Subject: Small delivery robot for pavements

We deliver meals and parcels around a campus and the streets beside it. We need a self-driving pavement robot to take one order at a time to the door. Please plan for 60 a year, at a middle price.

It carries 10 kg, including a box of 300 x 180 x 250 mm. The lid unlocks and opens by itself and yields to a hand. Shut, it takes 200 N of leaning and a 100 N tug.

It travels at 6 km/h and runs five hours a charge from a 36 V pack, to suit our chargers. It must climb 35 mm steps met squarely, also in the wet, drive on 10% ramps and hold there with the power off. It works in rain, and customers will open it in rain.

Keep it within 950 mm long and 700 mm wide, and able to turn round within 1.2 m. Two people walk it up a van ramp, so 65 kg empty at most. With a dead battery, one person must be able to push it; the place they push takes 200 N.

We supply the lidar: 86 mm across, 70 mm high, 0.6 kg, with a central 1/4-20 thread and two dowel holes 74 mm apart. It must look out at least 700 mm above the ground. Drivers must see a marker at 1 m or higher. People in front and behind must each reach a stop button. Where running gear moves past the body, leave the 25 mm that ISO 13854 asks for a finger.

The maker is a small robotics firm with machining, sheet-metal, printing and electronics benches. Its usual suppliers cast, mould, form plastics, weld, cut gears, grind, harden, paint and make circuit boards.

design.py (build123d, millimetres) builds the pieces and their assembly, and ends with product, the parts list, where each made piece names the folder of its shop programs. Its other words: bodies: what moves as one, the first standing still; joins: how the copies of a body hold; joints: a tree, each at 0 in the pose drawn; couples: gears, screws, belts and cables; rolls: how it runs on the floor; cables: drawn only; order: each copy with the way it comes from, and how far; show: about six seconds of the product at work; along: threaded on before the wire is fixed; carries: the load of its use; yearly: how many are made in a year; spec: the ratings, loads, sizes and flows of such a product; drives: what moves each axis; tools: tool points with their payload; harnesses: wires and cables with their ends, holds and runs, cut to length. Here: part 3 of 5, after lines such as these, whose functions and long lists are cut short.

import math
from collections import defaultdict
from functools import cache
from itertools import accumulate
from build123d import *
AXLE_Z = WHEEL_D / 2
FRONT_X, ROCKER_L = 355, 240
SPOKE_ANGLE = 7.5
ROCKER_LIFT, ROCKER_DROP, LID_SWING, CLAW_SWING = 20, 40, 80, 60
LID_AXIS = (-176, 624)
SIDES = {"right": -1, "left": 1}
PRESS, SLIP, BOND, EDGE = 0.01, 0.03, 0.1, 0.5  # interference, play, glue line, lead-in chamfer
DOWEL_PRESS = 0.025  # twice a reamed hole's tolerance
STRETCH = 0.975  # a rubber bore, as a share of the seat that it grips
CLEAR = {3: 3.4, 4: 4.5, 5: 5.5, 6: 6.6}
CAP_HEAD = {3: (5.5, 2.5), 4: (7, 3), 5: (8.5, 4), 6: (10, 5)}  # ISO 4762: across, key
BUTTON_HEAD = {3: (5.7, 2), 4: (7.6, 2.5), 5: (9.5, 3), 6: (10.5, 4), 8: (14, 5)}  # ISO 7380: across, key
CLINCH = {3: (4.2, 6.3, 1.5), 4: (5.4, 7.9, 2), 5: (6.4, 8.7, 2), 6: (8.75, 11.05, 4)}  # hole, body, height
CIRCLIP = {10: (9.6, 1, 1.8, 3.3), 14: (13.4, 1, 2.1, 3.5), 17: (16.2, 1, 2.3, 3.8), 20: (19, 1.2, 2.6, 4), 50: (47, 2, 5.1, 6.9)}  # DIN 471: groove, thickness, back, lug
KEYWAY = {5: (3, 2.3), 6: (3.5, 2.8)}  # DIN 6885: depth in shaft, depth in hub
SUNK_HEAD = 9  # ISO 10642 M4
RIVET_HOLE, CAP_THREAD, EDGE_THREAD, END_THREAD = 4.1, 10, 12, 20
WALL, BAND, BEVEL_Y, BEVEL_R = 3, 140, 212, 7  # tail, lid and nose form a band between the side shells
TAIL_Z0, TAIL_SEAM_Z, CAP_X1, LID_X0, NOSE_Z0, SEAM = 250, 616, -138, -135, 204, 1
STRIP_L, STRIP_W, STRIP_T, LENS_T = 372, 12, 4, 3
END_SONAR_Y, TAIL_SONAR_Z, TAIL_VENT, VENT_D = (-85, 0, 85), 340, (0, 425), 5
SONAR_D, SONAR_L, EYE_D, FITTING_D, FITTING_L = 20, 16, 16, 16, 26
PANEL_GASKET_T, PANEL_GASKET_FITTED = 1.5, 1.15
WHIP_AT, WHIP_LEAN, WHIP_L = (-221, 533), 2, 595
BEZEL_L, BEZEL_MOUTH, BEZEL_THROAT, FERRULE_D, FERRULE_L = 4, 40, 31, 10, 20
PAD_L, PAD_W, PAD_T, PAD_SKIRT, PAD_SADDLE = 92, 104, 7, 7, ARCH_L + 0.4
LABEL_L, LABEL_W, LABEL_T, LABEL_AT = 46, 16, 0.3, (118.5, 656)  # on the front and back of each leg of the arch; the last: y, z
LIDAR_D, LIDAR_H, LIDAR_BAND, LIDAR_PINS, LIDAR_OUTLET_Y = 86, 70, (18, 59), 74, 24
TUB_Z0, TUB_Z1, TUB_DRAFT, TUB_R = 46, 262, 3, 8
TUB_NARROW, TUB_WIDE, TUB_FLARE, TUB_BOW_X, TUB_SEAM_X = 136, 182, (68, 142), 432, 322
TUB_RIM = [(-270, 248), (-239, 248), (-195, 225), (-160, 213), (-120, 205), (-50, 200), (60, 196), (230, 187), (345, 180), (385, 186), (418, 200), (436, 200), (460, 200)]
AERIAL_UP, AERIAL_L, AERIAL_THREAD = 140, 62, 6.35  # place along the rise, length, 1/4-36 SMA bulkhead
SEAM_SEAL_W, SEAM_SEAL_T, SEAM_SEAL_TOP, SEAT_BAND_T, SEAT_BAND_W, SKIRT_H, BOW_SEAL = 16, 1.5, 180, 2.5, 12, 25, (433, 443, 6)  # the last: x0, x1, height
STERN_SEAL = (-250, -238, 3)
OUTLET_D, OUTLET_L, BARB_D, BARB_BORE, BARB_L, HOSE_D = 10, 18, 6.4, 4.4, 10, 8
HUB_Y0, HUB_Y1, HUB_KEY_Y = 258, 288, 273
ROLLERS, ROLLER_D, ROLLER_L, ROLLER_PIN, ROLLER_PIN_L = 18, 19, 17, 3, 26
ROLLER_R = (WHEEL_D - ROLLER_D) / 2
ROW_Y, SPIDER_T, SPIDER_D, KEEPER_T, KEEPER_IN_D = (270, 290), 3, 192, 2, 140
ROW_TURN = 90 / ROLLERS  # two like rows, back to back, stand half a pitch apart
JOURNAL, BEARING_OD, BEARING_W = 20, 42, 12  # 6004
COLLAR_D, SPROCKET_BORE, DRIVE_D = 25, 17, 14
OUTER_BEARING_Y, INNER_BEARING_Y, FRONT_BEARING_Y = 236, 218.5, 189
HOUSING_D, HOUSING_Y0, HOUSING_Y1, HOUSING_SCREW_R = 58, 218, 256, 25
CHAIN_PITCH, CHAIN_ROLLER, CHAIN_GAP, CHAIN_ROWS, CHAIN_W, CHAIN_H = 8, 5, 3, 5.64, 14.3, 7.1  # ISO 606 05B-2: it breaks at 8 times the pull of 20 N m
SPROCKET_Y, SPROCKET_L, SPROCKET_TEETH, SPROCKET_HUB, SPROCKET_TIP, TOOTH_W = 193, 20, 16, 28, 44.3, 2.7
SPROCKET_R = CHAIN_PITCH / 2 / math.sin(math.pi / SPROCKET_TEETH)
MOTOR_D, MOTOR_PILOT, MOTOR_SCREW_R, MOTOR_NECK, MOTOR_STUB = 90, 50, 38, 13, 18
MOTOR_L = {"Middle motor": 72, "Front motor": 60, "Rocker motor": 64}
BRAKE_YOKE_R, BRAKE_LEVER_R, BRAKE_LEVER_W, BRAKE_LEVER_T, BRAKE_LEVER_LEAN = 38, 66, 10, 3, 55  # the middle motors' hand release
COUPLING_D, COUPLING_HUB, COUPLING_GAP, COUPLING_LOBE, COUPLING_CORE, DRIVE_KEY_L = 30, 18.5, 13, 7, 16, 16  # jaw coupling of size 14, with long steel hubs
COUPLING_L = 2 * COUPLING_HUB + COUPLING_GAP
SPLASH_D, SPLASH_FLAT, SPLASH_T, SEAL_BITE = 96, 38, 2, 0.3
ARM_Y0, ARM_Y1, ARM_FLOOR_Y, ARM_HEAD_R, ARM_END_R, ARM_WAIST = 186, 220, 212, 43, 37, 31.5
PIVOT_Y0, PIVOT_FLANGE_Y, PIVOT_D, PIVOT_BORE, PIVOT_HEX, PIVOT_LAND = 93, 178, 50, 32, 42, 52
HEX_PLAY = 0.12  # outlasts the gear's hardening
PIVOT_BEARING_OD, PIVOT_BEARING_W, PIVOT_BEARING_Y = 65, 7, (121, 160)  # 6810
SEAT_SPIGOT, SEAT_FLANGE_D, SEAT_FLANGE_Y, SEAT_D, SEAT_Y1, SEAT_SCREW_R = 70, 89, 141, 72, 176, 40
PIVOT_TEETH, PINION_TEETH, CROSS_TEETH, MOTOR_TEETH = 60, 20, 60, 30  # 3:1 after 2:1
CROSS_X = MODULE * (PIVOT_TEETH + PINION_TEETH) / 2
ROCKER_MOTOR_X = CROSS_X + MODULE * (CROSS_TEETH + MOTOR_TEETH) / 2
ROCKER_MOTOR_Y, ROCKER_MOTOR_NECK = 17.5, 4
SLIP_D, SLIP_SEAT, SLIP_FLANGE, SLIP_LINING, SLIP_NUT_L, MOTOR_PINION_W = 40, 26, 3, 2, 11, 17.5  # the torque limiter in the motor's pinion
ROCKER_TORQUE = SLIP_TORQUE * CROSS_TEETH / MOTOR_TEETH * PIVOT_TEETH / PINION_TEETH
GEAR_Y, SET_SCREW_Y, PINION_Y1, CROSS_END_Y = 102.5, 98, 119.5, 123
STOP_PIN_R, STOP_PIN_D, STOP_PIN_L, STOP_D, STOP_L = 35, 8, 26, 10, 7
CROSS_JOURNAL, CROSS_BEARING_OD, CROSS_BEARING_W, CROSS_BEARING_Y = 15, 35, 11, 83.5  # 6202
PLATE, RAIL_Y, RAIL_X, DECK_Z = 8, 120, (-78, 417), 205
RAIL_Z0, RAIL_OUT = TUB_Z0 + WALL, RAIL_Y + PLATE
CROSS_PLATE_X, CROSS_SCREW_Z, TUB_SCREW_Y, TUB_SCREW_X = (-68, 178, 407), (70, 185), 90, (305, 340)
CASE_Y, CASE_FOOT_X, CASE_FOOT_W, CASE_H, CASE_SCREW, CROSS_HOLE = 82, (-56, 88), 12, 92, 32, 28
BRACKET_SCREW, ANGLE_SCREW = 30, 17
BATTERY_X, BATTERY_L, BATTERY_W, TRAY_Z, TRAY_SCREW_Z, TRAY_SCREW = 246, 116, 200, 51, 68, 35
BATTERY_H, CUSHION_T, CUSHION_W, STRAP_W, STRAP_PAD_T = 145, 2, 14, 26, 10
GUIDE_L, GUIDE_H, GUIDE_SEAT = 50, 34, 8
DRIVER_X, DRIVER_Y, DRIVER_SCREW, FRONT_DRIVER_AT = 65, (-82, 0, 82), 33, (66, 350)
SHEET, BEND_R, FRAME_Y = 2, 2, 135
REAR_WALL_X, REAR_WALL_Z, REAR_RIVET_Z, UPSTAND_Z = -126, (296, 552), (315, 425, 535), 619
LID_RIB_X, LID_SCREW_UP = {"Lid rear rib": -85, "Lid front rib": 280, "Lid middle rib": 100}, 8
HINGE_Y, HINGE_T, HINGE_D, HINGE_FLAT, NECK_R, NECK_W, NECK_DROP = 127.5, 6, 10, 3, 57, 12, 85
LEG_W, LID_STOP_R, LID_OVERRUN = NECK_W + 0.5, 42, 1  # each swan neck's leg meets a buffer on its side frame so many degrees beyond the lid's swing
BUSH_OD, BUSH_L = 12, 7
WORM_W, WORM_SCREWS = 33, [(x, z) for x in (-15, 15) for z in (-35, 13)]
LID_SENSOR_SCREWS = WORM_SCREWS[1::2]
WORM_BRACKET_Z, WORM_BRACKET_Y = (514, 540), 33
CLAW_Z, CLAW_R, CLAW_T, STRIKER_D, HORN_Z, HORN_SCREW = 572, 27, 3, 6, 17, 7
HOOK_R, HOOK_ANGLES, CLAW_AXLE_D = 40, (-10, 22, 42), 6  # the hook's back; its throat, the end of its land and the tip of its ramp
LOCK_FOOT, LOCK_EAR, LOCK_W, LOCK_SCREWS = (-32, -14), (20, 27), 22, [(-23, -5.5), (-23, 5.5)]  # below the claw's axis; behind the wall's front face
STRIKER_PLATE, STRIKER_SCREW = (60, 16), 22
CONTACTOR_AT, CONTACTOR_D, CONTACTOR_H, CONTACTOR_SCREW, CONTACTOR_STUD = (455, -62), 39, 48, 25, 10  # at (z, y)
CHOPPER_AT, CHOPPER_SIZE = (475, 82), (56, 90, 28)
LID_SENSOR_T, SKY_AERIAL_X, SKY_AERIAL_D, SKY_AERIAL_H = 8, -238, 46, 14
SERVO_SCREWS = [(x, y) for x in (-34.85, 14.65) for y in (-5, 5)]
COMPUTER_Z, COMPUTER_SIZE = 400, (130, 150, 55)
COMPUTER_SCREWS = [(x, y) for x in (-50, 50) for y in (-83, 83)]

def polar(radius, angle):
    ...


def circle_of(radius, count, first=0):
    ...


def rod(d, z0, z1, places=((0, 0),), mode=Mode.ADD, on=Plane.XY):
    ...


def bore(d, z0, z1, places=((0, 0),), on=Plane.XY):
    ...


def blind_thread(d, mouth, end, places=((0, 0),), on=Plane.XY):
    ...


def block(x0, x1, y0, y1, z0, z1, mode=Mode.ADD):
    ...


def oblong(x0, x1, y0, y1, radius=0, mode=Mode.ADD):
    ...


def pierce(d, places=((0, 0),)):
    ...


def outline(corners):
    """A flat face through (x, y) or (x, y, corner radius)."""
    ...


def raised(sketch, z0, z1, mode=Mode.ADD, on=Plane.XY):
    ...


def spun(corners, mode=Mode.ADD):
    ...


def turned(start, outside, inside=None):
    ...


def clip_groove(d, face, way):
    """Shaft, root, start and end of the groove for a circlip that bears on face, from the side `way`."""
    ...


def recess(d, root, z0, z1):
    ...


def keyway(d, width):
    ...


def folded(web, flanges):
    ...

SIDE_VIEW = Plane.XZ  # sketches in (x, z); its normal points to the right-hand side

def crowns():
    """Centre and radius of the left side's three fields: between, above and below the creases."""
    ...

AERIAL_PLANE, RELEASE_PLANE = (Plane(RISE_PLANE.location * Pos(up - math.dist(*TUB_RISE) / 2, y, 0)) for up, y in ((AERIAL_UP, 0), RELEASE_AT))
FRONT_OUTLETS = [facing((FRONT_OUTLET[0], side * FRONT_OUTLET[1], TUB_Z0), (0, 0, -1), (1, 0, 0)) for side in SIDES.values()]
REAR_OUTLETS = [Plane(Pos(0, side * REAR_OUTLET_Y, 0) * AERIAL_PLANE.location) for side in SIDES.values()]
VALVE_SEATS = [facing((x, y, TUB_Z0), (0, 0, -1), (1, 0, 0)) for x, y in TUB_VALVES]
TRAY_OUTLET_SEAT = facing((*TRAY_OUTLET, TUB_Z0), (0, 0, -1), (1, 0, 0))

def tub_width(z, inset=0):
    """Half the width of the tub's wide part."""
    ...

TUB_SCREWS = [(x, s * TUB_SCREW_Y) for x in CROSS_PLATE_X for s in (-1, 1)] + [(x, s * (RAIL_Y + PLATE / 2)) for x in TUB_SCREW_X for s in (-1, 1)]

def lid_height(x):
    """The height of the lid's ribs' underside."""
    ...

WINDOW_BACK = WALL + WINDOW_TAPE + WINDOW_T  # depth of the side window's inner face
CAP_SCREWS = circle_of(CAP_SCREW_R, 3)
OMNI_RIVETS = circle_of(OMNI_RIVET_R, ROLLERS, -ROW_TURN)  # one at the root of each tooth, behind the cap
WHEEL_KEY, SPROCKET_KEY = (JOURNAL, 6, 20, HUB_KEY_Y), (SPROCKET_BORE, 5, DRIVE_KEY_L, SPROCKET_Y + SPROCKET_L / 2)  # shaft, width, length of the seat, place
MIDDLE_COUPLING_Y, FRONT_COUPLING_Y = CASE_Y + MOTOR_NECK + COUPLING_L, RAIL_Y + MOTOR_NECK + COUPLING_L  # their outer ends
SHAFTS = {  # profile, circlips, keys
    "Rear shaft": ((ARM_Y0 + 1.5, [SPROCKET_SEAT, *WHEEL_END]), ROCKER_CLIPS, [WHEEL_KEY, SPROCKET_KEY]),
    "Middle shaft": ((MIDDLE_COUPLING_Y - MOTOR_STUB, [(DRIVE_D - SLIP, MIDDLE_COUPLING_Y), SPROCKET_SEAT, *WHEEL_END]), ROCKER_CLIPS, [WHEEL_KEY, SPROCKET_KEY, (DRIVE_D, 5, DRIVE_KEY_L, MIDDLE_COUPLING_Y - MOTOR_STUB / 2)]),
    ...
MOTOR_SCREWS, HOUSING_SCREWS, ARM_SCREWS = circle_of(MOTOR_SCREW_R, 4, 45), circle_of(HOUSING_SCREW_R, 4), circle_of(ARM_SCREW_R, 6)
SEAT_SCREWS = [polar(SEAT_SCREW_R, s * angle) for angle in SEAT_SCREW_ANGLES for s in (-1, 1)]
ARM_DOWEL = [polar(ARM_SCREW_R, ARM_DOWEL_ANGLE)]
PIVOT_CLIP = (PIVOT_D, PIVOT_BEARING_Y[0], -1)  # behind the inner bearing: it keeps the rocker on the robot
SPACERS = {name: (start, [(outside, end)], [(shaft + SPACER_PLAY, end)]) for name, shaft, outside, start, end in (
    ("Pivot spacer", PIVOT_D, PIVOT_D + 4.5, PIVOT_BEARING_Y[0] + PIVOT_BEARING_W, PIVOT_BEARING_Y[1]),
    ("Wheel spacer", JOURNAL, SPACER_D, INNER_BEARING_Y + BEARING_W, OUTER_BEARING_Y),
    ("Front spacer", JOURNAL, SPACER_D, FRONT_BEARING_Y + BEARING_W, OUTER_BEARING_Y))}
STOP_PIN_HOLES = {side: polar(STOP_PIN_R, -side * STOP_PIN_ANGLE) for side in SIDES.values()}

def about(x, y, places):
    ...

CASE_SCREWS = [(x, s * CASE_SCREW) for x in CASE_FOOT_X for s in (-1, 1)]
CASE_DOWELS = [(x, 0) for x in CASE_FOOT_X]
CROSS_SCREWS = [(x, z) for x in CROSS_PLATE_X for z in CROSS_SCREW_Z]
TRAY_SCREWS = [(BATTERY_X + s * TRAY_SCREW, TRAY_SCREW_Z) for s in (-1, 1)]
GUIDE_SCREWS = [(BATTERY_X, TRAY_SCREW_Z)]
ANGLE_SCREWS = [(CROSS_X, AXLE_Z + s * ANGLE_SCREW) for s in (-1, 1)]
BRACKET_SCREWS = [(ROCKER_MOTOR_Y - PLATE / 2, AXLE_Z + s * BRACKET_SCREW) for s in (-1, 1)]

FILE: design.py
def d_shape(play):
    """The lid shaft's section, with its flat toward +x."""
    with BuildSketch() as section:
        Circle((HINGE_D + play) / 2)
        oblong(HINGE_FLAT + play / 2, HINGE_D, -HINGE_D, HINGE_D, mode=Mode.SUBTRACT)
    return section.sketch


LID_SCREWS = [(x, lid_height(x) + LID_SCREW_UP) for x in LID_RIB_X.values()]
HINGE_SCREWS = about(-LID_AXIS[0], -LID_AXIS[1], LID_SCREWS)
HINGE_CLIP_Y = FRAME_Y - 1 + BUSH_L + 0.4
LID_SHAFT = (-HINGE_CLIP_Y - 3.4, [(HINGE_D - 0.05, HINGE_CLIP_Y + 3.4)])
LID_SHAFT_CLIPS = [(HINGE_D, s * HINGE_CLIP_Y, s) for s in (-1, 1)]


def hinge_blank():
    """A swan neck that reaches round the tail cap's edge and runs on as the lid's side rail."""
    root_z = lid_height(LID_AXIS[0] + NECK_R) + LID_SCREW_UP - LID_AXIS[1]
    rise = math.degrees(math.asin(root_z / NECK_R))
    elbow, root = (Vector(NECK_R, 0).rotate(Axis.Z, a) for a in (-NECK_DROP, rise))
    with BuildSketch() as blank:
        Circle(NECK_R + NECK_W / 2)
        Circle(NECK_R - NECK_W / 2, mode=Mode.SUBTRACT)
        Polygon((0, 0), elbow * 2, root * 2, align=None, mode=Mode.INTERSECT)
        SlotCenterPoint(elbow / 2, elbow, LEG_W)
        SlotCenterPoint((root + Vector(max(HINGE_SCREWS))) / 2, max(HINGE_SCREWS), NECK_W + 3)
        Circle(10.5)
        add(d_shape(0.15), mode=Mode.SUBTRACT)
    return blank.sketch


def make_hinge_arm():
    sink = (SUNK_HEAD - CLEAR[4]) / 2
    with BuildPart() as arm:
        raised(hinge_blank(), 0, HINGE_T)
        bore(CLEAR[4], 0, HINGE_T, HINGE_SCREWS)
        for z, turn in ((sink / 2, 0), (HINGE_T - sink / 2, 180)):  # sunk on both faces, so that one piece serves left and right
            with Locations(*[(x, y, z) for x, y in HINGE_SCREWS]):
                Cone(SUNK_HEAD / 2, CLEAR[4] / 2, sink, rotation=(turn, 0, 0), mode=Mode.SUBTRACT)
    return arm.part


def make_lid_shaft():
    with BuildPart() as shaft:
        turned(*LID_SHAFT)
        for clip in LID_SHAFT_CLIPS:
            recess(*clip_groove(*clip))
        block(HINGE_FLAT, HINGE_D, -HINGE_D, HINGE_D, -200, 200, Mode.SUBTRACT)
    return shaft.part


def worm_bracket():
    """Drawn in (x, z) about the lid's axis."""
    edge = REAR_WALL_X - 2 * SHEET - BEND_R - LID_AXIS[0]
    low, high = WORM_BRACKET_Z[0] - 10 - LID_AXIS[1], WORM_BRACKET_Z[1] + 10 - LID_AXIS[1]
    with BuildSketch() as web:
        add(outline([(edge, low), (edge, high), (21, -45), (21, 19, 4), (-21, 19, 4), (-21, -50, 10), (15, low, 6)]))
        pierce(18)
        pierce(CLEAR[4], WORM_SCREWS)
    foot = WORM_W / 2 + SHEET - WORM_BRACKET_Y
    return web.sketch, [((edge, low), (edge, high), foot - 9, [(z - LID_AXIS[1] - low, foot, CLEAR[4]) for z in WORM_BRACKET_Z])]


def make_worm_bracket():
    return folded(*worm_bracket())


def claw_blank():
    """The striker stands on its +x. The hook's land is an arc about the axle, so that a pull on the lid can't turn it."""
    land, (throat, end, tip) = CLAW_R + STRIKER_D / 2 + 0.2, HOOK_ANGLES
    with BuildSketch() as blank:
        with BuildLine():
            Polyline(polar(land, throat), polar(20, throat - 3), (0, 8), (0, -10), polar(HOOK_R, throat - 16))
            RadiusArc(polar(HOOK_R, throat - 16), polar(HOOK_R, tip), -HOOK_R)
            Polyline(polar(HOOK_R, tip), polar(HOOK_R - 4, tip), polar(land, end))
            RadiusArc(polar(land, end), polar(land, throat), land)
        make_face()
        fillet([v for v in blank.vertices() if v.X > 15], 1.5)
        Circle(12)
        pierce(CLEAR[3], circle_of(HORN_SCREW, 2))
    return blank.sketch


def make_claw():
    with BuildPart() as claw:
        raised(claw_blank(), 0, CLAW_T)
        bore(CLAW_AXLE_D + SLIP, 0, CLAW_T)
    return claw.part


def lock_block_outline():
    return outline([(LOCK_FOOT[0], SHEET), (LOCK_FOOT[1], SHEET), (LOCK_FOOT[1], LOCK_EAR[0], 4.2), (9, LOCK_EAR[0]), (9, LOCK_EAR[1], 2), (LOCK_FOOT[0], LOCK_EAR[1], 6)])


def make_lock_block():
    """It carries the claw's axle, and so takes a pull on the lid past the servo into the wall."""
    with BuildPart() as bearer:
        raised(lock_block_outline(), -LOCK_W / 2, LOCK_W / 2, on=Plane.XZ)
        bore(CLAW_AXLE_D - DOWEL_PRESS, *LOCK_EAR)
        blind_thread(4, SHEET, SHEET + EDGE_THREAD, LOCK_SCREWS)
    return bearer.part


def striker_blank():
    with BuildSketch() as blank:
        RectangleRounded(*STRIKER_PLATE, 4)
        pierce(CLEAR[4], circle_of(STRIKER_SCREW, 2))
    return blank.sketch


def make_striker_plate():
    with BuildPart() as plate:
        raised(striker_blank(), 0, CLAW_T)
        bore(STRIKER_D - DOWEL_PRESS, 0, CLAW_T)
    return plate.part


# ================================================================ standard parts
def hex_socket(across, top, depth):
    with BuildSketch() as socket:
        RegularPolygon(across / 2, 6, major_radius=False)
    raised(socket.sketch, top - depth, top, Mode.SUBTRACT)


def make_cap_screw(d, length):
    head, key = CAP_HEAD[d]
    with BuildPart() as screw:
        spun([(0, -length), (0.4 * d, -length), (d / 2, 0.1 * d - length), (d / 2, 0), (head / 2, 0), (head / 2, 0.9 * d), (head / 2 - 0.1 * d, d), (0, d)])
        hex_socket(key, d, 0.55 * d)
    return screw.part


def make_button_screw(d, length):
    head, key = BUTTON_HEAD[d]
    with BuildPart() as screw:
        spun([(0, -length), (0.4 * d, -length), (d / 2, 0.1 * d - length), (d / 2, 0), (head / 2, 0), (head / 2, 0.1 * d), (0.38 * head, 0.38 * d), (0.65 * key, 0.55 * d), (0, 0.55 * d)])
        hex_socket(key, 0.55 * d, 0.35 * d)
    return screw.part


def make_sunk_screw(d, length):
    with BuildPart() as screw:
        spun([(0, -length), (0.4 * d, -length), (d / 2, 0.1 * d - length), (d / 2, -0.62 * d), (1.12 * d, 0), (0, 0)])
        hex_socket(BUTTON_HEAD[d][1], 0, 0.4 * d)
    return screw.part


def make_set_screw(d, length):
    with BuildPart() as screw:
        turned(-length, [(d, 0)])
        hex_socket(d / 2, 0, d / 2)
    return screw.part


def make_sleeve(inside, outside, z0, z1):
    """Washers, heat-set inserts, clinch standoffs and other plain rings."""
    with BuildPart() as sleeve:
        rod(outside, z0, z1)
        bore(inside, z0, z1)
    return sleeve.part


def make_nut(d, across, height):
    with BuildPart() as nut:
        with BuildSketch():
            RegularPolygon(across / 2, 6, major_radius=False)
            pierce(d)
        extrude(amount=height)
    return nut.part


def make_clinch_nut(d):
    shank, body, height = CLINCH[d]
    with BuildPart() as nut:
        spun([(d / 2, -0.9), (shank / 2, -0.9), (shank / 2, 0), (body / 2, 0), (body / 2, height), (d / 2, height)])
    return nut.part


def make_bush():
    with BuildPart() as bush:
        rod(BUSH_OD, 1 - BUSH_L, 0)
        chamfer(bush.edges().sort_by(Axis.Z)[0], EDGE)
        rod(18, 0, 1)
        bore(HINGE_D, 1 - BUSH_L, 1)
    return bush.part


def make_pin(d, length):
    with BuildPart() as pin:
        rod(d, 0, length)
        chamfer(pin.edges().filter_by(GeomType.CIRCLE), 0.1 * min(d, length))
    return pin.part


def make_blind_rivet(grip):
    with BuildPart() as rivet:
        spun([(0, 1.7), (2.4, 1.5), (4.2, 0.6), (4.2, 0), (2, 0), (2, -grip), (2.7, -grip), (2.9, -grip - 1.6), (2.1, -grip - 4), (0, -grip - 4.5)])
    return rivet.part


def make_solid_rivet(grip):
    head = [(2, 0), (3.5, 0), (2.8, 1.2), (1.6, 2.05), (0, 2.4)]
    with BuildPart() as rivet:
        spun(head + [(r, -grip - z) for r, z in head[::-1]])
    return rivet.part


def make_key(width, length, form="A"):
    with BuildPart() as key:
        with BuildSketch():
            if form == "A":
                SlotOverall(length, width)
            else:
                Rectangle(length, width)
        extrude(amount=width)
        chamfer(key.edges().filter_by(Plane.XY), 0.3)
    return key.part


def make_circlip(d):
    seat, thick, back, lug = CIRCLIP[d]
    with BuildPart() as clip:
        with BuildSketch():
            with Locations((0, 0.2 * back)):
                Circle(seat / 2 + 0.8 * back)
            oblong(-1.5 - lug, 1.5 + lug, -d, 0)
            Circle(seat / 2 + lug, mode=Mode.INTERSECT)
            pierce(seat)
            oblong(-1.5, 1.5, -d, 0, mode=Mode.SUBTRACT)
            pierce(1.5, [(s * (1.5 + lug / 2), -math.sqrt((seat + lug) ** 2 / 4 - (1.5 + lug / 2) ** 2)) for s in (-1, 1)])
        extrude(amount=thick)
    return clip.part


def make_inner_ring(d, outside, width):
    with BuildPart() as race:
        turned(0, [(d + 0.32 * (outside - d), width)], [(d, width)])
    return race.part


def make_outer_ring(d, outside, width):
    """With the balls and the two contact seals, which lie a little below the faces."""
    lip, land, r = (d + 0.32 * (outside - d)) / 2 + 0.04, (outside - 0.3 * (outside - d)) / 2, outside / 2
    with BuildPart() as race:
        spun([(lip, 0.3), (land, 0.3), (land, 0), (r - EDGE, 0), (r, EDGE), (r, width - EDGE), (r - EDGE, width), (land, width), (land, width - 0.3), (lip, width - 0.3)])
    return race.part


def make_o_ring(inside, cord):
    with BuildPart() as seal:
        Torus((inside + cord) / 2, cord / 2)
    return seal.part


def make_shaft_seal(d, outside, width):
    section = [(0.93, 0), (1, 0.1), (1, 0.9), (0.93, 1), (0.72, 1), (0.72, 0.28), (0.3, 0.28), (0.36, 0.88), (0.2, 0.95), (0, 0.76), (0, 0.68), (0.18, 0.28), (0.2, 0)]
    with BuildPart() as seal:
        spun([(d / 2 + a * (outside - d) / 2, -b * width) for a, b in section])
    return seal.part


# The gear motors are of the flat kind, with the reducer inside an outer-rotor motor, as they must lie back to back; their lengths are estimates
def make_sprocket():
    # The teeth are drawn with straight flanks
    seat = CHAIN_ROLLER / 2 + SLIP
    with BuildSketch() as gap:
        Circle(seat)
        add(outline([polar(seat, -115), (3, -4.2), (3, 4.2), polar(seat, 115)]))
    with BuildSketch() as teeth:
        Circle(SPROCKET_TIP / 2)
        with PolarLocations(SPROCKET_R, SPROCKET_TEETH):
            add(gap.sketch, mode=Mode.SUBTRACT)
        pierce(SPROCKET_HUB - 2)
    with BuildPart() as sprocket:
        turned(0, [(SPROCKET_HUB, SPROCKET_L)], [(SPROCKET_BORE, SPROCKET_L)])
        for row in (0, CHAIN_ROWS):
            raised(teeth.sketch, row, row + TOOTH_W)
        keyway(SPROCKET_BORE, 5)
    return sprocket.part


def make_chain():
    # The links' plates are drawn as endless strips
    step_angle = 360 / SPROCKET_TEETH
    upper = [(CHAIN_PITCH * (k + SPOKE_ANGLE / step_angle), SPROCKET_R) for k in range(ROCKER_L // CHAIN_PITCH)]
    upper += about(ROCKER_L, 0, [polar(SPROCKET_R, 90 - SPOKE_ANGLE - k * step_angle) for k in range(SPROCKET_TEETH // 2)])
    with BuildSketch() as plates:
        with Locations((ROCKER_L / 2, 0)):
            SlotCenterToCenter(ROCKER_L, 2 * SPROCKET_R + CHAIN_H)
            SlotCenterToCenter(ROCKER_L, 2 * SPROCKET_R - CHAIN_H, mode=Mode.SUBTRACT)
    with BuildPart() as chain:
        raised(plates.sketch, -CHAIN_W / 2, CHAIN_W / 2)
        for row in (-CHAIN_ROWS / 2, CHAIN_ROWS / 2):
            block(-ROCKER_L, 2 * ROCKER_L, -ARM_HEAD_R, ARM_HEAD_R, row - CHAIN_GAP / 2, row + CHAIN_GAP / 2, Mode.SUBTRACT)
        rod(CHAIN_ROLLER, -CHAIN_ROWS, CHAIN_ROWS, upper + [(ROCKER_L - x, -y) for x, y in upper])
    return chain.part


def spider_outline():
    with BuildSketch() as star:
        Rectangle(COUPLING_D + 2, COUPLING_LOBE)
        Rectangle(COUPLING_LOBE, COUPLING_D + 2)
        Circle(COUPLING_CORE / 2)
    return star.sketch


def make_coupling_hub():
    """Its set screw bears on the key; its two jaws are chamfered, to plug in unseen."""
    with BuildPart() as hub:
        with BuildSketch(Plane.XY.offset(COUPLING_HUB)):
            for way in (-1, 1):
                oblong(way, way * COUPLING_D, way, way * COUPLING_D)
            Circle(COUPLING_D / 2 - EDGE, mode=Mode.INTERSECT)
            add(spider_outline(), mode=Mode.SUBTRACT)
        extrude(amount=COUPLING_GAP - 1.5)
        chamfer(hub.edges().group_by(Axis.Z)[-1], 1)
        turned(0, [(COUPLING_D, COUPLING_HUB)], [(DRIVE_D, COUPLING_HUB)])
        keyway(DRIVE_D, 5)
        bore(4, 0, COUPLING_D, [(0, MOTOR_STUB / 2)], Plane.YZ)
    return hub.part


def make_coupling_spider():
    with BuildPart() as spider:
        raised(spider_outline(), 1.5, COUPLING_GAP - 1.5)
        rod(COUPLING_CORE, 0, COUPLING_GAP)
        rod(COUPLING_D, 0, COUPLING_GAP, mode=Mode.INTERSECT)
        bore(10, 0, COUPLING_GAP)
    return spider.part


SLIP_NUT_Z, SLIP_WEB_Z = SLIP_FLANGE + 2 * SLIP_LINING + MOTOR_PINION_W, MOTOR_STUB + 0.5


def make_slip_hub():
    with BuildPart() as hub:
        turned(0, [(SLIP_D, SLIP_FLANGE), (SLIP_SEAT, SLIP_NUT_Z + SLIP_NUT_L)], [(DRIVE_D, SLIP_WEB_Z), (21, SLIP_NUT_Z + SLIP_NUT_L)])
        keyway(DRIVE_D, 5)
    return hub.part


def make_slip_nut():
    # The keyed pressure plate, two disc springs and the locked adjusting nut, drawn as one
    r, bore_r = SLIP_D / 2, SLIP_SEAT / 2
    with BuildPart() as nut:
        spun([(bore_r, 0), (r, 0), (r, 2), (bore_r + 2, 4), (r, 6), (r, SLIP_NUT_L), (bore_r, SLIP_NUT_L)])
        for way in (-1, 1):
            block(way * (r - 2), way * r, -r, r, 6, SLIP_NUT_L, Mode.SUBTRACT)
    return nut.part


PLUG_SIZE = {"XT60": (15.5, 8.2, 8), "XT30": (10.2, 5.2, 6), "MR30": (11.7, 5.5, 6), "JST PH 3": (7.8, 4.5, 4.5), "JST PH 5": (11.8, 4.5, 4.5), "JST PH 9": (19.8, 4.5, 4.5),
             "Micro-Fit 2x1": (3.9, 6.9, 6), "USB-A": (12.5, 5, 12), "USB-C": (8.4, 2.6, 6.5), "RJ45": (12, 9, 13), "SMA": (4.6, 4.6, 2)}  # along the row, across, depth


def socket(kind, at, out, row):
    return kind, Plane(at, x_dir=row, z_dir=out)


def cut_sockets(sockets):
    for kind, mouth in sockets.values():
        wide, high, deep = PLUG_SIZE[kind]
        with Locations(mouth.location):
            Box(wide + 0.4, high + 0.4, 2 * deep + 0.4, mode=Mode.SUBTRACT)
        with Locations(mouth.offset(-deep / 2 - 0.5).location):  # the contacts
            Box(0.6 * wide, 1, deep)


def motor_sockets(name):
    return {"phases": socket("MR30", (MOTOR_D / 2 + 5, 0, 34 - MOTOR_L[name]), (1, 0, 0), (0, 1, 0)), "feedback": socket("JST PH 9", (MOTOR_D / 2 + 5, 0, 12 - MOTOR_L[name]), (1, 0, 0), (0, 1, 0))}


DRIVER_SOCKETS = {"power": socket("XT30", (-14, 25, 13), (0, 1, 0), (1, 0, 0)), "can": socket("JST PH 5", (14, 25, 13), (0, 1, 0), (1, 0, 0)),
                  "phases": socket("MR30", (-16, -25, 13), (0, -1, 0), (1, 0, 0)), "feedback": socket("JST PH 9", (12, -25, 13), (0, -1, 0), (1, 0, 0))}
COMPUTER_SOCKETS = {"left eye": socket("USB-A", (-65, -5, 42), (-1, 0, 0), (0, 1, 0)), "nose eye": socket("USB-A", (-65, 25, 42), (-1, 0, 0), (0, 1, 0)),
                    "lidar": socket("RJ45", (-65, 58, 40), (-1, 0, 0), (0, 1, 0)), "right eye": socket("USB-A", (65, -5, 42), (1, 0, 0), (0, 1, 0)),
                    "tail eye": socket("USB-A", (65, 45, 42), (1, 0, 0), (0, 1, 0)), "aerial": socket("SMA", (0, -75, 42), (0, -1, 0), (1, 0, 0)),
                    "satellite": socket("SMA", (55, 75, 42), (0, 1, 0), (1, 0, 0)), "wi-fi": socket("SMA", (38, 75, 42), (0, 1, 0), (1, 0, 0)),
                    "power": socket("Micro-Fit 2x1", (-35, -75, 30), (0, -1, 0), (1, 0, 0)), "can": socket("JST PH 3", (35, -75, 30), (0, -1, 0), (1, 0, 0))}
BATTERY_SOCKETS = {"out": socket("XT60", (44, -50, BATTERY_H), (0, 0, 1), (0, 1, 0))}
CHOPPER_SOCKETS = {"bus": socket("XT30", (0, -CHOPPER_SIZE[1] / 2, 15), (0, -1, 0), (1, 0, 0))}
SONAR_SOCKETS = {"bus": socket("JST PH 3", (0, 0, -SONAR_L), (0, 0, -1), (0, 1, 0))}
CAMERA_SOCKETS = {"usb": socket("USB-C", (-12, 0, -12), (-1, 0, 0), (0, 1, 0))}


def make_gearmotor(name):
    """A flat brushless servo motor with its reducer built in; the mounting face is z = 0."""
    length = MOTOR_L[name]
    with BuildPart() as case:
        turned(-length, [(MOTOR_D - 4, 6 - length), (MOTOR_D, -22), (MOTOR_D - 2, -20), (MOTOR_D, 0), (MOTOR_PILOT - SLIP, 3)])
        block(38, MOTOR_D / 2 + 5, -14, 14, 7 - length, 40 - length)
        cut_sockets(motor_sockets(name))
        bore(17.06, -18, 3)
        bore(5, -11, 0, MOTOR_SCREWS)
    return case.part


def make_brake_lever():
    """The hand release of a middle motor's brake, on its rear face: a yoke that lifts the armature when its tip is drawn 5 away from the motor."""
    # It is drawn at rest, without its pivots
    with BuildPart() as lever:
        with BuildSketch():
            Circle(BRAKE_YOKE_R)
            oblong(-BRAKE_YOKE_R, 0, -BRAKE_YOKE_R, BRAKE_YOKE_R, mode=Mode.SUBTRACT)
            SlotCenterPoint((BRAKE_LEVER_R / 2, 0), (BRAKE_LEVER_R, 0), BRAKE_LEVER_W)
            pierce(2 * (BRAKE_YOKE_R - BRAKE_LEVER_W))
            pierce(2, [(BRAKE_LEVER_R, 0)])
        extrude(amount=-BRAKE_LEVER_T)
    return lever.part


def make_motor_output(neck):
    with BuildPart() as shaft:
        turned(-17.9, [(17, neck), (DRIVE_D - 0.02, neck + MOTOR_STUB)])
        with BuildSketch(Plane.YZ):
            with Locations((0, neck + MOTOR_STUB / 2)):
                SlotOverall(DRIVE_KEY_L, 5, rotation=90)
        extrude(amount=DRIVE_D / 2 + 2)
        bore(5, neck + MOTOR_STUB - 12, neck + MOTOR_STUB)
    return shaft.part


def make_driver():
    with BuildPart() as driver:
        block(-38, 38, -25, 25, 0, 3)
        block(-28, 28, -25, 25, 3, 24)
        with Locations((0, 0, 24)), GridLocations(7, 1, 7, 1):
            Box(3.5, 50, 8, mode=Mode.SUBTRACT)
        cut_sockets(DRIVER_SOCKETS)
        bore(CLEAR[3], 0, 3, [(s * DRIVER_SCREW, 0) for s in (-1, 1)])
    return driver.part


def make_chopper():
    wide, long, high = CHOPPER_SIZE
    with BuildPart() as chopper:
        block(-DRIVER_SCREW - 5, DRIVER_SCREW + 5, -long / 2, long / 2, 0, 3)
        block(-wide / 2, wide / 2, -long / 2, long / 2, 3, high)
        with Locations((0, 0, high)), GridLocations(7, 1, 7, 1):
            Box(3.5, long, 14, mode=Mode.SUBTRACT)
        cut_sockets(CHOPPER_SOCKETS)
        bore(CLEAR[3], 0, 3, circle_of(DRIVER_SCREW, 2))
    return chopper.part


def make_computer():
    wide, high, deep = COMPUTER_SIZE
    with BuildPart() as computer:
        block(-wide / 2, wide / 2, -high / 2, high / 2, 0, deep)
        block(-wide / 2, wide / 2, -high / 2 - 15, high / 2 + 15, 0, 3)
        with Locations((0, 0, deep)), GridLocations(10, 1, 12, 1):
            Box(6, high, 12, mode=Mode.SUBTRACT)
        cut_sockets(COMPUTER_SOCKETS)
        bore(CLEAR[4], 0, 3, COMPUTER_SCREWS)
    return computer.part


def make_battery():
    with BuildPart() as battery:
        block(-BATTERY_L / 2, BATTERY_L / 2, -BATTERY_W / 2, BATTERY_W / 2, 0, BATTERY_H)
        fillet(battery.edges(), 5)
        for side in SIDES.values():  # finger grips
            block(side * 22, side * 36, -35, 35, BATTERY_H - 14, BATTERY_H, Mode.SUBTRACT)
        cut_sockets(BATTERY_SOCKETS)
    return battery.part


def make_angle_sensor():
    with BuildPart() as sensor:
        with BuildSketch():
            SlotOverall(2 * ANGLE_SCREW + 12, 26)
            pierce(CLEAR[3], circle_of(ANGLE_SCREW, 2))
        extrude(amount=3)
        rod(23.6, -1, 0)
    return sensor.part


LIDAR_LEAD_DROP = PAD_T + 10.5


def make_lidar():
    with BuildPart() as lidar:
        turned(0, [(LIDAR_D, LIDAR_BAND[0]), (LIDAR_D - 6, LIDAR_BAND[1]), (LIDAR_D, LIDAR_H - 2), (LIDAR_D - 6, LIDAR_H)])
        rod(14, -LIDAR_LEAD_DROP - 4, 0, [(0, LIDAR_OUTLET_Y)])
        bore(6.35, 0, 9)
        bore(4.05, 0, 6, circle_of(LIDAR_PINS / 2, 2))
    return lidar.part


def make_lidar_screw():
    with BuildPart() as screw:
        turned(-22.2, [(6.35, 0), (11, 3.4)])
        hex_socket(4, 3.4, 2.2)
    return screw.part


def make_sonar():
    with BuildPart() as sonar:
        spun([(0, -SONAR_L), (SONAR_D / 2 - 1, -SONAR_L), (SONAR_D / 2 - BOND, 3 - SONAR_L), (SONAR_D / 2 - BOND, 2 * BOND), (13.5, 2 * BOND), (13, 2.5), (11, 4), (0, 4)])
        cut_sockets(SONAR_SOCKETS)
    return sonar.part


def make_vent():
    with BuildPart() as vent:
        spun([(0, -WALL - 1), (VENT_D / 2 - BOND, -WALL - 1), (VENT_D / 2 - BOND, BOND), (4, BOND), (3.5, 1.2), (0, 1.5)])
    return vent.part


def make_camera():
    """Its shoulder, z = 0, is bonded inside the skin; its socket faces -x."""
    with BuildPart() as camera:
        spun([(0, -18), (12, -18), (12, 0), (EYE_D / 2, 0), (EYE_D / 2, WALL), (6, WALL), (5, WALL - 1), (0, WALL - 0.4)])
        cut_sockets(CAMERA_SOCKETS)
    return camera.part


def make_light_strip():
    radius = crowns()[1][1] - WINDOW_BACK - BOND
    with BuildPart() as strip:
        rod(2 * radius, -STRIP_W / 2, STRIP_W / 2, [(0, -radius)], on=Plane.XZ)
        bore(2 * (radius - STRIP_T), -STRIP_W, STRIP_W, [(0, -radius)], Plane.XZ)
        block(-STRIP_L / 2, STRIP_L / 2, -STRIP_W, STRIP_W, -30, 1, Mode.INTERSECT)
    return strip.part


def make_label():
    with BuildPart() as label:
        with BuildSketch():
            RectangleRounded(LABEL_L, LABEL_W, 2)
        extrude(amount=LABEL_T)
    return label.part


def make_whip():
    with BuildPart() as whip:
        spun([(0, 5), (3.5, 5), (3.5, FERRULE_L), (2, 250), (2, WHIP_L - 45), (3, WHIP_L - 44), (3, WHIP_L, 2), (0, WHIP_L)])
    return whip.part


def make_whip_ferrule():
    with BuildPart() as ferrule:
        turned(-9, [(6, 0), (FERRULE_D - EDGE, FERRULE_L)])
        bore(7, 5, FERRULE_L)
    return ferrule.part


def make_aerial():
    with BuildPart() as aerial:
        spun([(0, -12), (AERIAL_THREAD / 2, -12), (AERIAL_THREAD / 2, 0), (10, 0), (10, 3), (4.5, 7), (3.5, 24), (2.5, AERIAL_L - 1), (0, AERIAL_L)])
    return aerial.part


def make_drain_outlet():
    with BuildPart() as outlet:
        turned(-OUTLET_L, [(BARB_D, BARB_L - OUTLET_L), (OUTLET_D - 2 * BOND, 0), (16, 2)], [(BARB_BORE, 2)])
    return outlet.part


def make_drain_valve():
    """A grommet with a flap under it, which water from below presses shut."""
    neck = OUTLET_D / STRETCH / 2
    with BuildPart() as valve:
        spun([(0, 3), (8, 1), (8, 0), (neck, 0), (neck, -WALL), (neck + 0.6, -WALL), (neck - 0.6, -WALL - 1), (3, -WALL - 1), (3, 1), (0, 1)])
    return valve.part


def make_fitting(name):
    """A 16 mm panel unit; the panel's face is z = 0."""
    head = {"Stop button": [(10, 0), (10, 6), (7, 6), (7, 11), (15, 11), (15, 17), (11, 21), (0, 22)],
            "Power button": [(9.5, 0), (9, 1.8), (6, 1.8), (6, 1.2), (0, 1.2)],
            "Release knob": [(10, 0), (10, 4), (4, 4), (4, 14), (14, 16), (14, 21), (12, 23), (0, 23)],
            "Charge socket": [(10, 0), (10, 2), (9, 2), (9, 9), (0, 9)]}[name]
    with BuildPart() as fitting:
        spun([(0, -FITTING_L), (7, -FITTING_L), (7, -12), (FITTING_D / 2, -12), (FITTING_D / 2, 0)] + head)
    return fitting.part


def make_lid_motor():
    """Worm gearbox with a hollow output on z; the motor hangs toward -y."""
    with BuildPart() as case:
        with BuildSketch():
            oblong(-20, 20, -40, 18, 3)
        extrude(amount=WORM_W / 2, both=True)
        rod(31.5, 40, 92, on=Plane.XZ)
        bore(15.06, -WORM_W, WORM_W)
        bore(4, -WORM_W / 2, 8 - WORM_W / 2, WORM_SCREWS)
        bore(4, WORM_W / 2 - 8, WORM_W / 2, LID_SENSOR_SCREWS)
    return case.part


def make_shaft_sleeve(length):
    """The turning part of the lid's motor or of its sensor."""
    with BuildPart() as sleeve:
        rod(15, -length / 2, length / 2)
        raised(d_shape(0.04), -length, length, Mode.SUBTRACT)
    return sleeve.part


def make_lid_sensor():
    with BuildPart() as case:
        with BuildSketch():
            oblong(-20, 20, -14, 18, 3)
            pierce(CLEAR[4], LID_SENSOR_SCREWS)
        extrude(amount=3)
        rod(27, 3, LID_SENSOR_T)
        bore(15.06, 0, LID_SENSOR_T)
    return case.part


def make_contactor():
    with BuildPart() as contactor:
        with BuildSketch():
            SlotCenterToCenter(2 * CONTACTOR_SCREW, 14)
            pierce(CLEAR[4], circle_of(CONTACTOR_SCREW, 2))
        extrude(amount=3)
        turned(0, [(CONTACTOR_D, CONTACTOR_H)])
        block(-16, 16, -1, 1, CONTACTOR_H, CONTACTOR_H + 12)  # barrier between the studs
        rod(5, CONTACTOR_H, CONTACTOR_H + 9, circle_of(CONTACTOR_STUD, 2, 90))
    return contactor.part


def make_sky_aerial():
    with BuildPart() as puck:
        rod(SKY_AERIAL_D, 0, SKY_AERIAL_H)
        fillet(puck.edges().sort_by(Axis.Z)[-1], 4)
    return puck.part


def make_servo():
    with BuildPart() as case:
        block(-30.3, 10.1, -10, 10, -26.7, 10)
        block(-37.4, 17.2, -10, 10, 0, 2.5)
        rod(13, 10, 11.6)
        bore(5.96, 4, 11.6)
        bore(CLEAR[3], 0, 2.5, SERVO_SCREWS)
    return case.part


def make_servo_horn():
    with BuildPart() as horn:
        rod(5.9, 4.1, HORN_Z)
        rod(20, HORN_Z - 4.5, HORN_Z)
        bore(3, 0, HORN_Z, circle_of(HORN_SCREW, 2))
    return horn.part


def make_lid_switch():
    with BuildPart() as switch:
        block(-6, 6, -12, 12, 0, 6)
    return switch.part


# ================================================================ assembly: each copy's place, body, joins and step
PLACES, BODIES, JOINS, ORDER, JOINTS, COUPLES, DRIVES, TREADS = defaultdict(list), defaultdict(list, chassis=[]), [], [], [], [], [], []
FLIP = Rot(180, 0, 0)
OUT, BACK, SIDEWAYS = (0, 0, 1), (0, 0, -1), (1, 0, 0)  # ways in, in the copy's own frame
UNITS = {}  # the copies that the wiring goes to


def numbers(vector):
    return [round(v, 4) + 0 for v in vector]


def aim(at, way=OUT):
    return numbers((at * Pos(way)).position - at.position)


def copy_of(piece, at, body="chassis", **joins):
    PLACES[piece].append(at)
    name = f"{piece}-{len(PLACES[piece])}"
    BODIES[body].append(name)
    JOINS.extend([name, other, how] for how, other in joins.items())
    return name


def place_of(name):
    piece, number = name.rsplit("-", 1)
    return PLACES[piece][int(number) - 1]


def step(steps, names, way, travel):
    steps.append({"put": names, "from": way, "travel": travel} if any("put" in s for s in steps) else {"put": names})


def put(steps, piece, at, body="chassis", way=OUT, travel=45, **joins):
    name = copy_of(piece, at, body, **joins)
    step(steps, [name], aim(at, way), travel)
    return name


def put_all(steps, piece, places, body="chassis", way=OUT, travel=15, **joins):
    by_way = defaultdict(list)
    for at in places:
        by_way[tuple(aim(at, way))].append(copy_of(piece, at, body, **joins))
    for direction, names in by_way.items():
        step(steps, names, list(direction), travel)


def put_unit(steps, names, way=OUT, travel=45):
    step(steps, names, aim(place_of(names[0]), way), travel)
    return names


def put_group(steps, name, group, way, travel):
    ORDER.append({"group": name, "steps": group})
    step(steps, ["@" + name], list(way), travel)


def screws(steps, size, places, body="chassis"):
    # Every screw has a locking patch on its thread, which isn't listed as a join
    put_all(steps, size, places, body, travel=int(size.rsplit("x", 1)[1]) + 2)


def pattern(at, points, z=0):
    return [at * Pos(x, y, z) for x, y in points]


def flipped(places):
    return [at * FLIP for at in places]


def axle(x, side, turn=0):
    """Z points outward along the axle; X stands `turn` degrees above forward."""
    return Plane((x, 0, AXLE_Z), x_dir=Vector(1, 0, 0).rotate(Axis.Y, -turn), z_dir=(0, side, 0)).location


def outward(points, y, sides=(-1, 1)):
    return [Plane((x, side * y, z), x_dir=(0, 0, 1), z_dir=(0, side, 0)).location for side in sides for x, z in points]


def side_plate(side, inner, thickness):
    return SIDE_VIEW.offset(inner if side < 0 else -inner - thickness).location


def hinge(name, on, at, axis=(0, 1, 0), **more):
    JOINTS.append({"name": name, "type": "hinge", "on": on, "moves": name, "at": numbers(at.position), "axis": list(axis), **more})


def fit_bearing(steps, kind, at, way, housing, shaft):
    """housing, shaft: (body, copy that the ring is pressed to)"""
    # These are light bearing fits (k6, M7), which may come out size for size; shoulders and circlips locate the rings
    rings = [copy_of(f"{kind} {ring} ring", at, body, **({"press": seat} if seat else {})) for ring, (body, seat) in (("outer", housing), ("inner", shaft))]
    return put_unit(steps, rings, way, 70)[1]

def fit_key(steps, at, key, body, square=False):
    """A square-ended key fills the straight part of its seat."""
    d, width, length, z = key
    piece = f"Square key {width}x{length - width}" if square else f"Key {width}x{length}"
    put(steps, piece, at * Plane((d / 2 - KEYWAY[width][0], 0, z), x_dir=(0, 0, 1), z_dir=(1, 0, 0)).location, body, travel=4)


def fit_coupling_hub(steps, at, body, spider=False):
    """Each hub is locked on its shaft in the open, before motor and axle are plugged together."""
    put(steps, "Coupling hub", at, body)
    put(steps, "Set screw M4x6", at * Plane.YZ.location * Pos(0, MOTOR_STUB / 2, COUPLING_D / 2), body, travel=8)
    if spider:
        put(steps, "Coupling spider", at * Pos(0, 0, COUPLING_HUB), body)


def fit_circlip(steps, at, clip, body, shaft, travel=40):
    d, face, way = clip
    put(steps, f"Circlip {d}", at * Pos(0, 0, face) * Rot(90 - 90 * way, 0, 0), body, travel=travel, snap=shaft)


def wheel_cartridge(name, housing, spacer, housing_at, fixed, at, body):
    """A wheel shaft in its housing, between a collar and a circlip, with two bearings, their spacer and a lip seal."""
    steps = []
    housing = put(steps, housing, housing_at, fixed)
    shaft = copy_of(name, at, body)
    fit_bearing(steps, "Wheel bearing", at * Pos(0, 0, SPACERS[spacer][0] - BEARING_W), BACK, (fixed, housing), (body, shaft))
    put(steps, spacer, at, body, travel=60)
    fit_bearing(steps, "Wheel bearing", at * Pos(0, 0, OUTER_BEARING_Y), OUT, (fixed, housing), (body, shaft))
    put_unit(steps, [shaft], OUT, 150)
    fit_circlip(steps, at, SHAFTS[name][1][0], body, shaft, 100)
    put(steps, "Wheel seal", at * Pos(0, 0, HOUSING_Y1), fixed, press=housing)
    return steps, shaft


def fit_gearmotor(steps, name, x, side, face, turn, body):
    unit = [copy_of(name, axle(x, side, 90) * Pos(0, 0, face)), copy_of(f"{name} output", axle(x, side, turn) * Pos(0, 0, face), body)]
    lever = [copy_of("Brake lever", axle(x, side, 90 + BRAKE_LEVER_LEAN) * Pos(0, 0, face - MOTOR_L[name]))] if name == "Middle motor" else []
    put_unit(steps, unit + lever, BACK, 35)
    return unit


def fit_panel_unit(steps, name, spot):
    put(steps, "Panel gasket", spot.offset((PANEL_GASKET_FITTED - PANEL_GASKET_T) / 2).location, travel=10)
    unit = put(steps, name, spot.offset(PANEL_GASKET_FITTED).location, travel=30)
    return unit, put(steps, "Panel nut", spot.offset(-WALL - BOND).location * FLIP, travel=30)


def fit_wheel(name, wheel, at, cap, seat, body, screw, places):
    fit_key(ORDER, at, WHEEL_KEY, body)
    put_group(ORDER, name, wheel, aim(at), 60)
    put(ORDER, "Wheel washer", at * Pos(0, 0, HUB_Y1), body)
    screws(ORDER, "Button screw M8x16", [at * Pos(0, 0, HUB_Y1 + 1.5)], body)
    put(ORDER, cap, at, body)
    screws(ORDER, screw, pattern(at, places, seat + 2), body)


def omni_row(name, at, body, outer):
    """A spider between two keepers, which shut in the pins of its rollers."""
    steps, rollers = [], []
    spider = put(steps, "Omni spider", at, body)
    if outer:
        put_all(steps, "Clinch nut M4", flipped(pattern(at, CAP_SCREWS)), body, press=spider)
    put(steps, "Omni keeper", at * Pos(0, 0, -KEEPER_T), body, BACK)
    for k in range(ROLLERS):
        spot, roller = at * Rot(0, 0, ROW_TURN + 360 * k / ROLLERS) * Pos(ROLLER_R, 0, SPIDER_T / 2) * Rot(90, 0, 0), f"{name} roller {k + 1}"
        rollers.append(copy_of("Roller", spot, roller))
        # The axle's knurl, which isn't drawn, bites only the two sides of its slot; what keeps it in is the riveted keepers
        step(steps, [copy_of("Roller pin", spot * Pos(0, 0, -ROLLER_PIN_L / 2), body, press=spider), rollers[-1]], aim(at), 15)
        hinge(roller, body, spot, aim(spot))
    put(steps, "Omni keeper", at * Pos(0, 0, SPIDER_T), body)
    put_all(steps, "Omni rivet", pattern(at, OMNI_RIVETS, SPIDER_T + KEEPER_T), body)
    return steps, rollers


CROSS_TURN = 180 / PINION_TEETH  # a gap of each pinion faces a tooth of its pivot gear
WHEEL_SPEED = 190 * 6  # degrees a second: 7.2 km/h


def build_drive_cassette():
    """The cross shaft, with a gear case, middle motor, pinion and pivot gear on each end."""
    at, (_, clips, keys), meshes = axle(CROSS_X, 1, CROSS_TURN), SHAFTS["Cross shaft"], {}
    shaft = put(ORDER, "Cross shaft", at, "cross shaft")
    fit_key(ORDER, at, keys[0], "cross shaft", square=True)
    put(ORDER, "Cross gear", at, "cross shaft", BACK, 135)
    fit_circlip(ORDER, at, clips[0], "cross shaft", shaft, 120)
    put(ORDER, "Angle magnet", at * Pos(0, 0, CROSS_END_Y - 2), "cross shaft", glue=shaft)
    for (hand, side), clip, key in zip(SIDES.items(), clips[1:], keys[1:]):
        steps, frame, rocker, wheel = [], axle(0, side), f"{hand} rocker", f"{hand} middle wheel"
        case = put(steps, "Gear case", frame)
        put_all(steps, "Dowel 5x14", pattern(frame, CASE_DOWELS, RAIL_Y - 7), press=case)
        motor = fit_gearmotor(steps, "Middle motor", 0, side, CASE_Y, SPOKE_ANGLE, wheel)
        ahead, behind = ([p for p in MOTOR_SCREWS if p[0] * way > 0] for way in (1, -1))
        screws(steps, "Cap screw M5x16", pattern(frame, ahead, CASE_Y + PLATE))
        put_all(steps, "Rocker stop", pattern(frame, behind, CASE_Y + PLATE))
        screws(steps, "Cap screw M5x25", pattern(frame, behind, CASE_Y + PLATE + STOP_L))
        fit_coupling_hub(steps, axle(0, side, SPOKE_ANGLE) * Pos(0, 0, MIDDLE_COUPLING_Y - COUPLING_L), wheel, spider=True)
        put_group(ORDER, f"{hand} gear case", steps, aim(frame), 120)
        fit_bearing(ORDER, "Cross bearing", axle(CROSS_X, side) * Pos(0, 0, CROSS_BEARING_Y), OUT, ("chassis", case), ("cross shaft", shaft))
        fit_key(ORDER, at, key, "cross shaft", square=True)
        pinion = put(ORDER, "Cross pinion", axle(CROSS_X, side, CROSS_TURN), "cross shaft")
        fit_circlip(ORDER, at, clip, "cross shaft", shaft)
        steps = []
        gear = put(steps, "Pivot gear", axle(0, side, 90), rocker)  # both gears are meshed with their set screws upright, which times the rockers
        put(steps, "Stop pin", place_of(gear) * Pos(*STOP_PIN_HOLES[side], CASE_Y + PLATE + 1), rocker, BACK, glue=gear)
        put_group(ORDER, f"{hand} pivot gear", steps, aim(frame), 45)
        meshes[hand], UNITS[f"{hand} middle motor"] = [pinion, gear], motor[0]
        hinge(rocker, "chassis", frame * Pos(0, 0, SEAT_FLANGE_Y), range=[-ROCKER_DROP, ROCKER_LIFT])  # the controller's limits; the stop pin meets its buffers just beyond
        DRIVES.append({"joint": wheel, "by": motor, "rated": 8, "peak": 20, "speed": WHEEL_SPEED, "brake": True, "with": "left rocker"})
    hinge("cross shaft", "chassis", at)
    COUPLES.append({"follows": "cross shaft", "drive": "left rocker", "ratio": -PIVOT_TEETH / PINION_TEETH, "between": meshes["left"]})
    COUPLES.append({"follows": "right rocker", "drive": "cross shaft", "ratio": -PINION_TEETH / PIVOT_TEETH, "between": meshes["right"][::-1]})


def build_chassis_frame():
    for hand, side in SIDES.items():
        UNITS[f"{hand} rail"] = put(ORDER, "Rail", side_plate(side, RAIL_Y, PLATE), way=(0, 0, -side))
        screws(ORDER, "Cap screw M5x16", outward(about(0, AXLE_Z, CASE_SCREWS), RAIL_OUT, [side]))
    UNITS["angle sensor"] = put(ORDER, "Angle sensor", outward([(CROSS_X, AXLE_Z)], RAIL_OUT, [1])[0])
    screws(ORDER, "Button screw M3x8", outward(ANGLE_SCREWS, RAIL_OUT + 3, [1]))
    rear, middle, front = (Plane.YZ.offset(x - PLATE / 2).location for x in CROSS_PLATE_X)
    steps, face = [], axle(ROCKER_MOTOR_X, -1) * Pos(0, 0, -ROCKER_MOTOR_Y)
    put(steps, "Motor bracket", face)
    motor = fit_gearmotor(steps, "Rocker motor", ROCKER_MOTOR_X, -1, -ROCKER_MOTOR_Y, 0, "rocker motor")
    screws(steps, "Button screw M5x12", pattern(face, MOTOR_SCREWS, PLATE - 3))
    limiter = face * Pos(0, 0, ROCKER_MOTOR_NECK)
    put(steps, "Slip hub", limiter, "rocker motor")
    put(steps, "Washer M5", limiter * Pos(0, 0, SLIP_WEB_Z), "rocker motor")
    screws(steps, "Button screw M5x12", [limiter * Pos(0, 0, SLIP_WEB_Z + 1.2)], "rocker motor")
    put(steps, "Slip lining", limiter * Pos(0, 0, SLIP_FLANGE), "rocker motor")
    pinion = put(steps, "Motor pinion", limiter * Pos(0, 0, SLIP_FLANGE + SLIP_LINING), "rocker motor")
    put(steps, "Slip lining", limiter * Pos(0, 0, SLIP_NUT_Z - SLIP_LINING), "rocker motor")
    put(steps, "Slip nut", limiter * Pos(0, 0, SLIP_NUT_Z), "rocker motor")
    put(steps, "Cross plate", middle)
    screws(steps, "Button screw M5x16", pattern(middle, BRACKET_SCREWS, PLATE))
    put_group(ORDER, "rocker drive", steps, (1, 0, 0), 340)
    put(ORDER, "Cross plate", rear, way=BACK)
    put(ORDER, "Cross plate", front)
    screws(ORDER, "Cap screw M5x16", outward(CROSS_SCREWS, RAIL_OUT))
    tray = put(ORDER, "Battery tray", Pos(BATTERY_X, 0, TRAY_Z), travel=160)
    screws(ORDER, "Button screw M4x8", flipped(outward(TRAY_SCREWS, RAIL_Y - SHEET)))
    put_all(ORDER, "Battery guide", [Plane((BATTERY_X, side * (RAIL_Y - SHEET), TRAY_Z + SHEET), x_dir=(side, 0, 0), z_dir=(0, -side, 0)).location for side in SIDES.values()])
    put_all(ORDER, "Cap screw M4x16", flipped(outward(GUIDE_SCREWS, RAIL_Y - SHEET - GUIDE_SEAT)), travel=35)
    put_all(ORDER, "Battery cushion", pattern(Pos(BATTERY_X, 0, TRAY_Z), circle_of(BATTERY_W / 2 - CUSHION_W + 2, 2, 90), SHEET), travel=160, glue=tray)
    UNITS["rocker motor"] = motor[0]
    hinge("rocker motor", "chassis", face)
    COUPLES.append({"follows": "rocker motor", "drive": "cross shaft", "ratio": -CROSS_TEETH / MOTOR_TEETH, "between": [pinion, "Cross gear-1"]})
    # The motor could give 160 N m here without end; the limiter slips before that, also under a blow from a kerb or at the stops, and the angle sensor lies beyond it.
    # Even on its buffer an arm stays 25 from the shell, the gap that ISO 13854 asks for a finger.
    DRIVES.append({"joint": "left rocker", "by": motor, "rated": ROCKER_TORQUE, "peak": ROCKER_TORQUE, "speed": 30, "brake": True})


def build_front_drives():
    for hand, side in SIDES.items():
        at, wheel = axle(FRONT_X, side, 90), f"{hand} front wheel"
        motor = fit_gearmotor(ORDER, "Front motor", FRONT_X, side, RAIL_Y, 90, wheel)
        fit_coupling_hub(ORDER, at * Pos(0, 0, FRONT_COUPLING_Y - COUPLING_L), wheel, spider=True)
        steps, _ = wheel_cartridge("Front shaft", "Front housing", "Front spacer", at, "chassis", at, wheel)
        fit_key(steps, at, SHAFTS["Front shaft"][2][1], wheel)
        fit_coupling_hub(steps, at * Pos(0, 0, FRONT_COUPLING_Y) * FLIP, wheel)
        put_group(ORDER, f"{hand} front axle", steps, aim(at), 50)
        screws(ORDER, "Cap screw M5x25", pattern(at, MOTOR_SCREWS, RAIL_OUT + PLATE))
        wall = at * Pos(0, 0, tub_width(AXLE_Z, WALL)) * Rot(0, -TUB_DRAFT, 0) * Rot(0, 0, 90 * side)
        step(ORDER, [copy_of("Splash ring", wall * Pos(0, 0, SEAL_BITE - SPLASH_T), press=steps[0]["put"][0])], aim(at), 115)  # it lies against the bow and shuts its slot
        UNITS[f"{hand} front motor"] = motor[0]
        hinge(wheel, "chassis", at * Pos(0, 0, OUTER_BEARING_Y))
        DRIVES.append({"joint": wheel, "by": motor, "rated": 4, "peak": 12, "speed": WHEEL_SPEED})


def build_tub():
    steps = []
    tub = put(steps, "Tub", Pos())
    put(steps, "Seam seal", Pos(), way=SIDEWAYS, travel=15, glue=tub)
    put(steps, "Stern seal", Pos(0, 0, (TUB_RIM[0][1] + TAIL_Z0 - STERN_SEAL[2]) / 2), travel=10, glue=tub)
    for end, spots in (("front", FRONT_OUTLETS), ("rear", REAR_OUTLETS)):
        for hand, spot in zip(SIDES, spots):
            UNITS[f"{hand} {end} outlet"] = put(steps, "Drain outlet", spot.location, travel=25, glue=tub)
    UNITS["tray outlet"] = put(steps, "Drain outlet", TRAY_OUTLET_SEAT.location, travel=25, glue=tub)
    fit_panel_unit(steps, "Release knob", RELEASE_PLANE)
    put_all(steps, "Drain valve", [spot.location for spot in VALVE_SEATS], press=tub)
    UNITS["aerial"] = put(steps, "Aerial", AERIAL_PLANE.location)
    put(steps, "Aerial nut", AERIAL_PLANE.offset(-WALL).location * FLIP, travel=15)
    put_group(ORDER, "tub", steps, (0, 0, -1), 210)
    screws(ORDER, "Button screw M5x12", flipped(pattern(Pos(), [p for p in TUB_SCREWS if p[0] < TUB_SEAM_X], TUB_Z0)))


def build_bow():
    steps = []
    bow = put(steps, "Bow", Pos())
    put(steps, "Bow seal", Pos(0, 0, (TUB_RIM[-1][1] + NOSE_Z0 - BOW_SEAL[2]) / 2), travel=10, glue=bow)
    put_group(ORDER, "bow", steps, SIDEWAYS, 155)
    screws(ORDER, "Button screw M5x12", flipped(pattern(Pos(), [p for p in TUB_SCREWS if p[0] > TUB_SEAM_X], TUB_Z0)))


def build_pivot(hand, side):
    """Pivot, bearings and seat are pressed together and locked on the bench; on the robot the hexagon only slides into its gear."""
    rocker, frame, steps = f"{hand} rocker", axle(0, side, 180), []
    seat, pivot = put(steps, "Pivot seat", frame), copy_of("Pivot", frame, rocker)
    fit_bearing(steps, "Pivot bearing", frame * Pos(0, 0, PIVOT_BEARING_Y[0]), BACK, ("chassis", seat), (rocker, pivot))
    put(steps, "Pivot spacer", frame, rocker, travel=55)
    fit_bearing(steps, "Pivot bearing", frame * Pos(0, 0, PIVOT_BEARING_Y[1]), OUT, ("chassis", seat), (rocker, pivot))
    put(steps, "Pivot seal", frame * Pos(0, 0, SEAT_Y1), press=seat)
    put(steps, "Seat band", frame * Pos(0, 0, SEAT_FLANGE_Y), glue=seat)
    put_unit(steps, [pivot], OUT, 90)
    fit_circlip(steps, frame, PIVOT_CLIP, rocker, pivot)
    put_all(steps, "Dowel 5x14", pattern(frame, ARM_DOWEL, ARM_Y0 - 7), rocker, press=pivot)
    put_group(ORDER, f"{hand} pivot", steps, aim(frame), 60)
    screws(ORDER, "Cap screw M4x20", pattern(frame, SEAT_SCREWS, SEAT_FLANGE_Y))
    put(ORDER, "Set screw M6x8", Pos(0, side * SET_SCREW_Y, AXLE_Z + (PIVOT_HEX - HEX_PLAY) / 2 + 8), rocker, travel=15)  # it takes up the hexagon's play
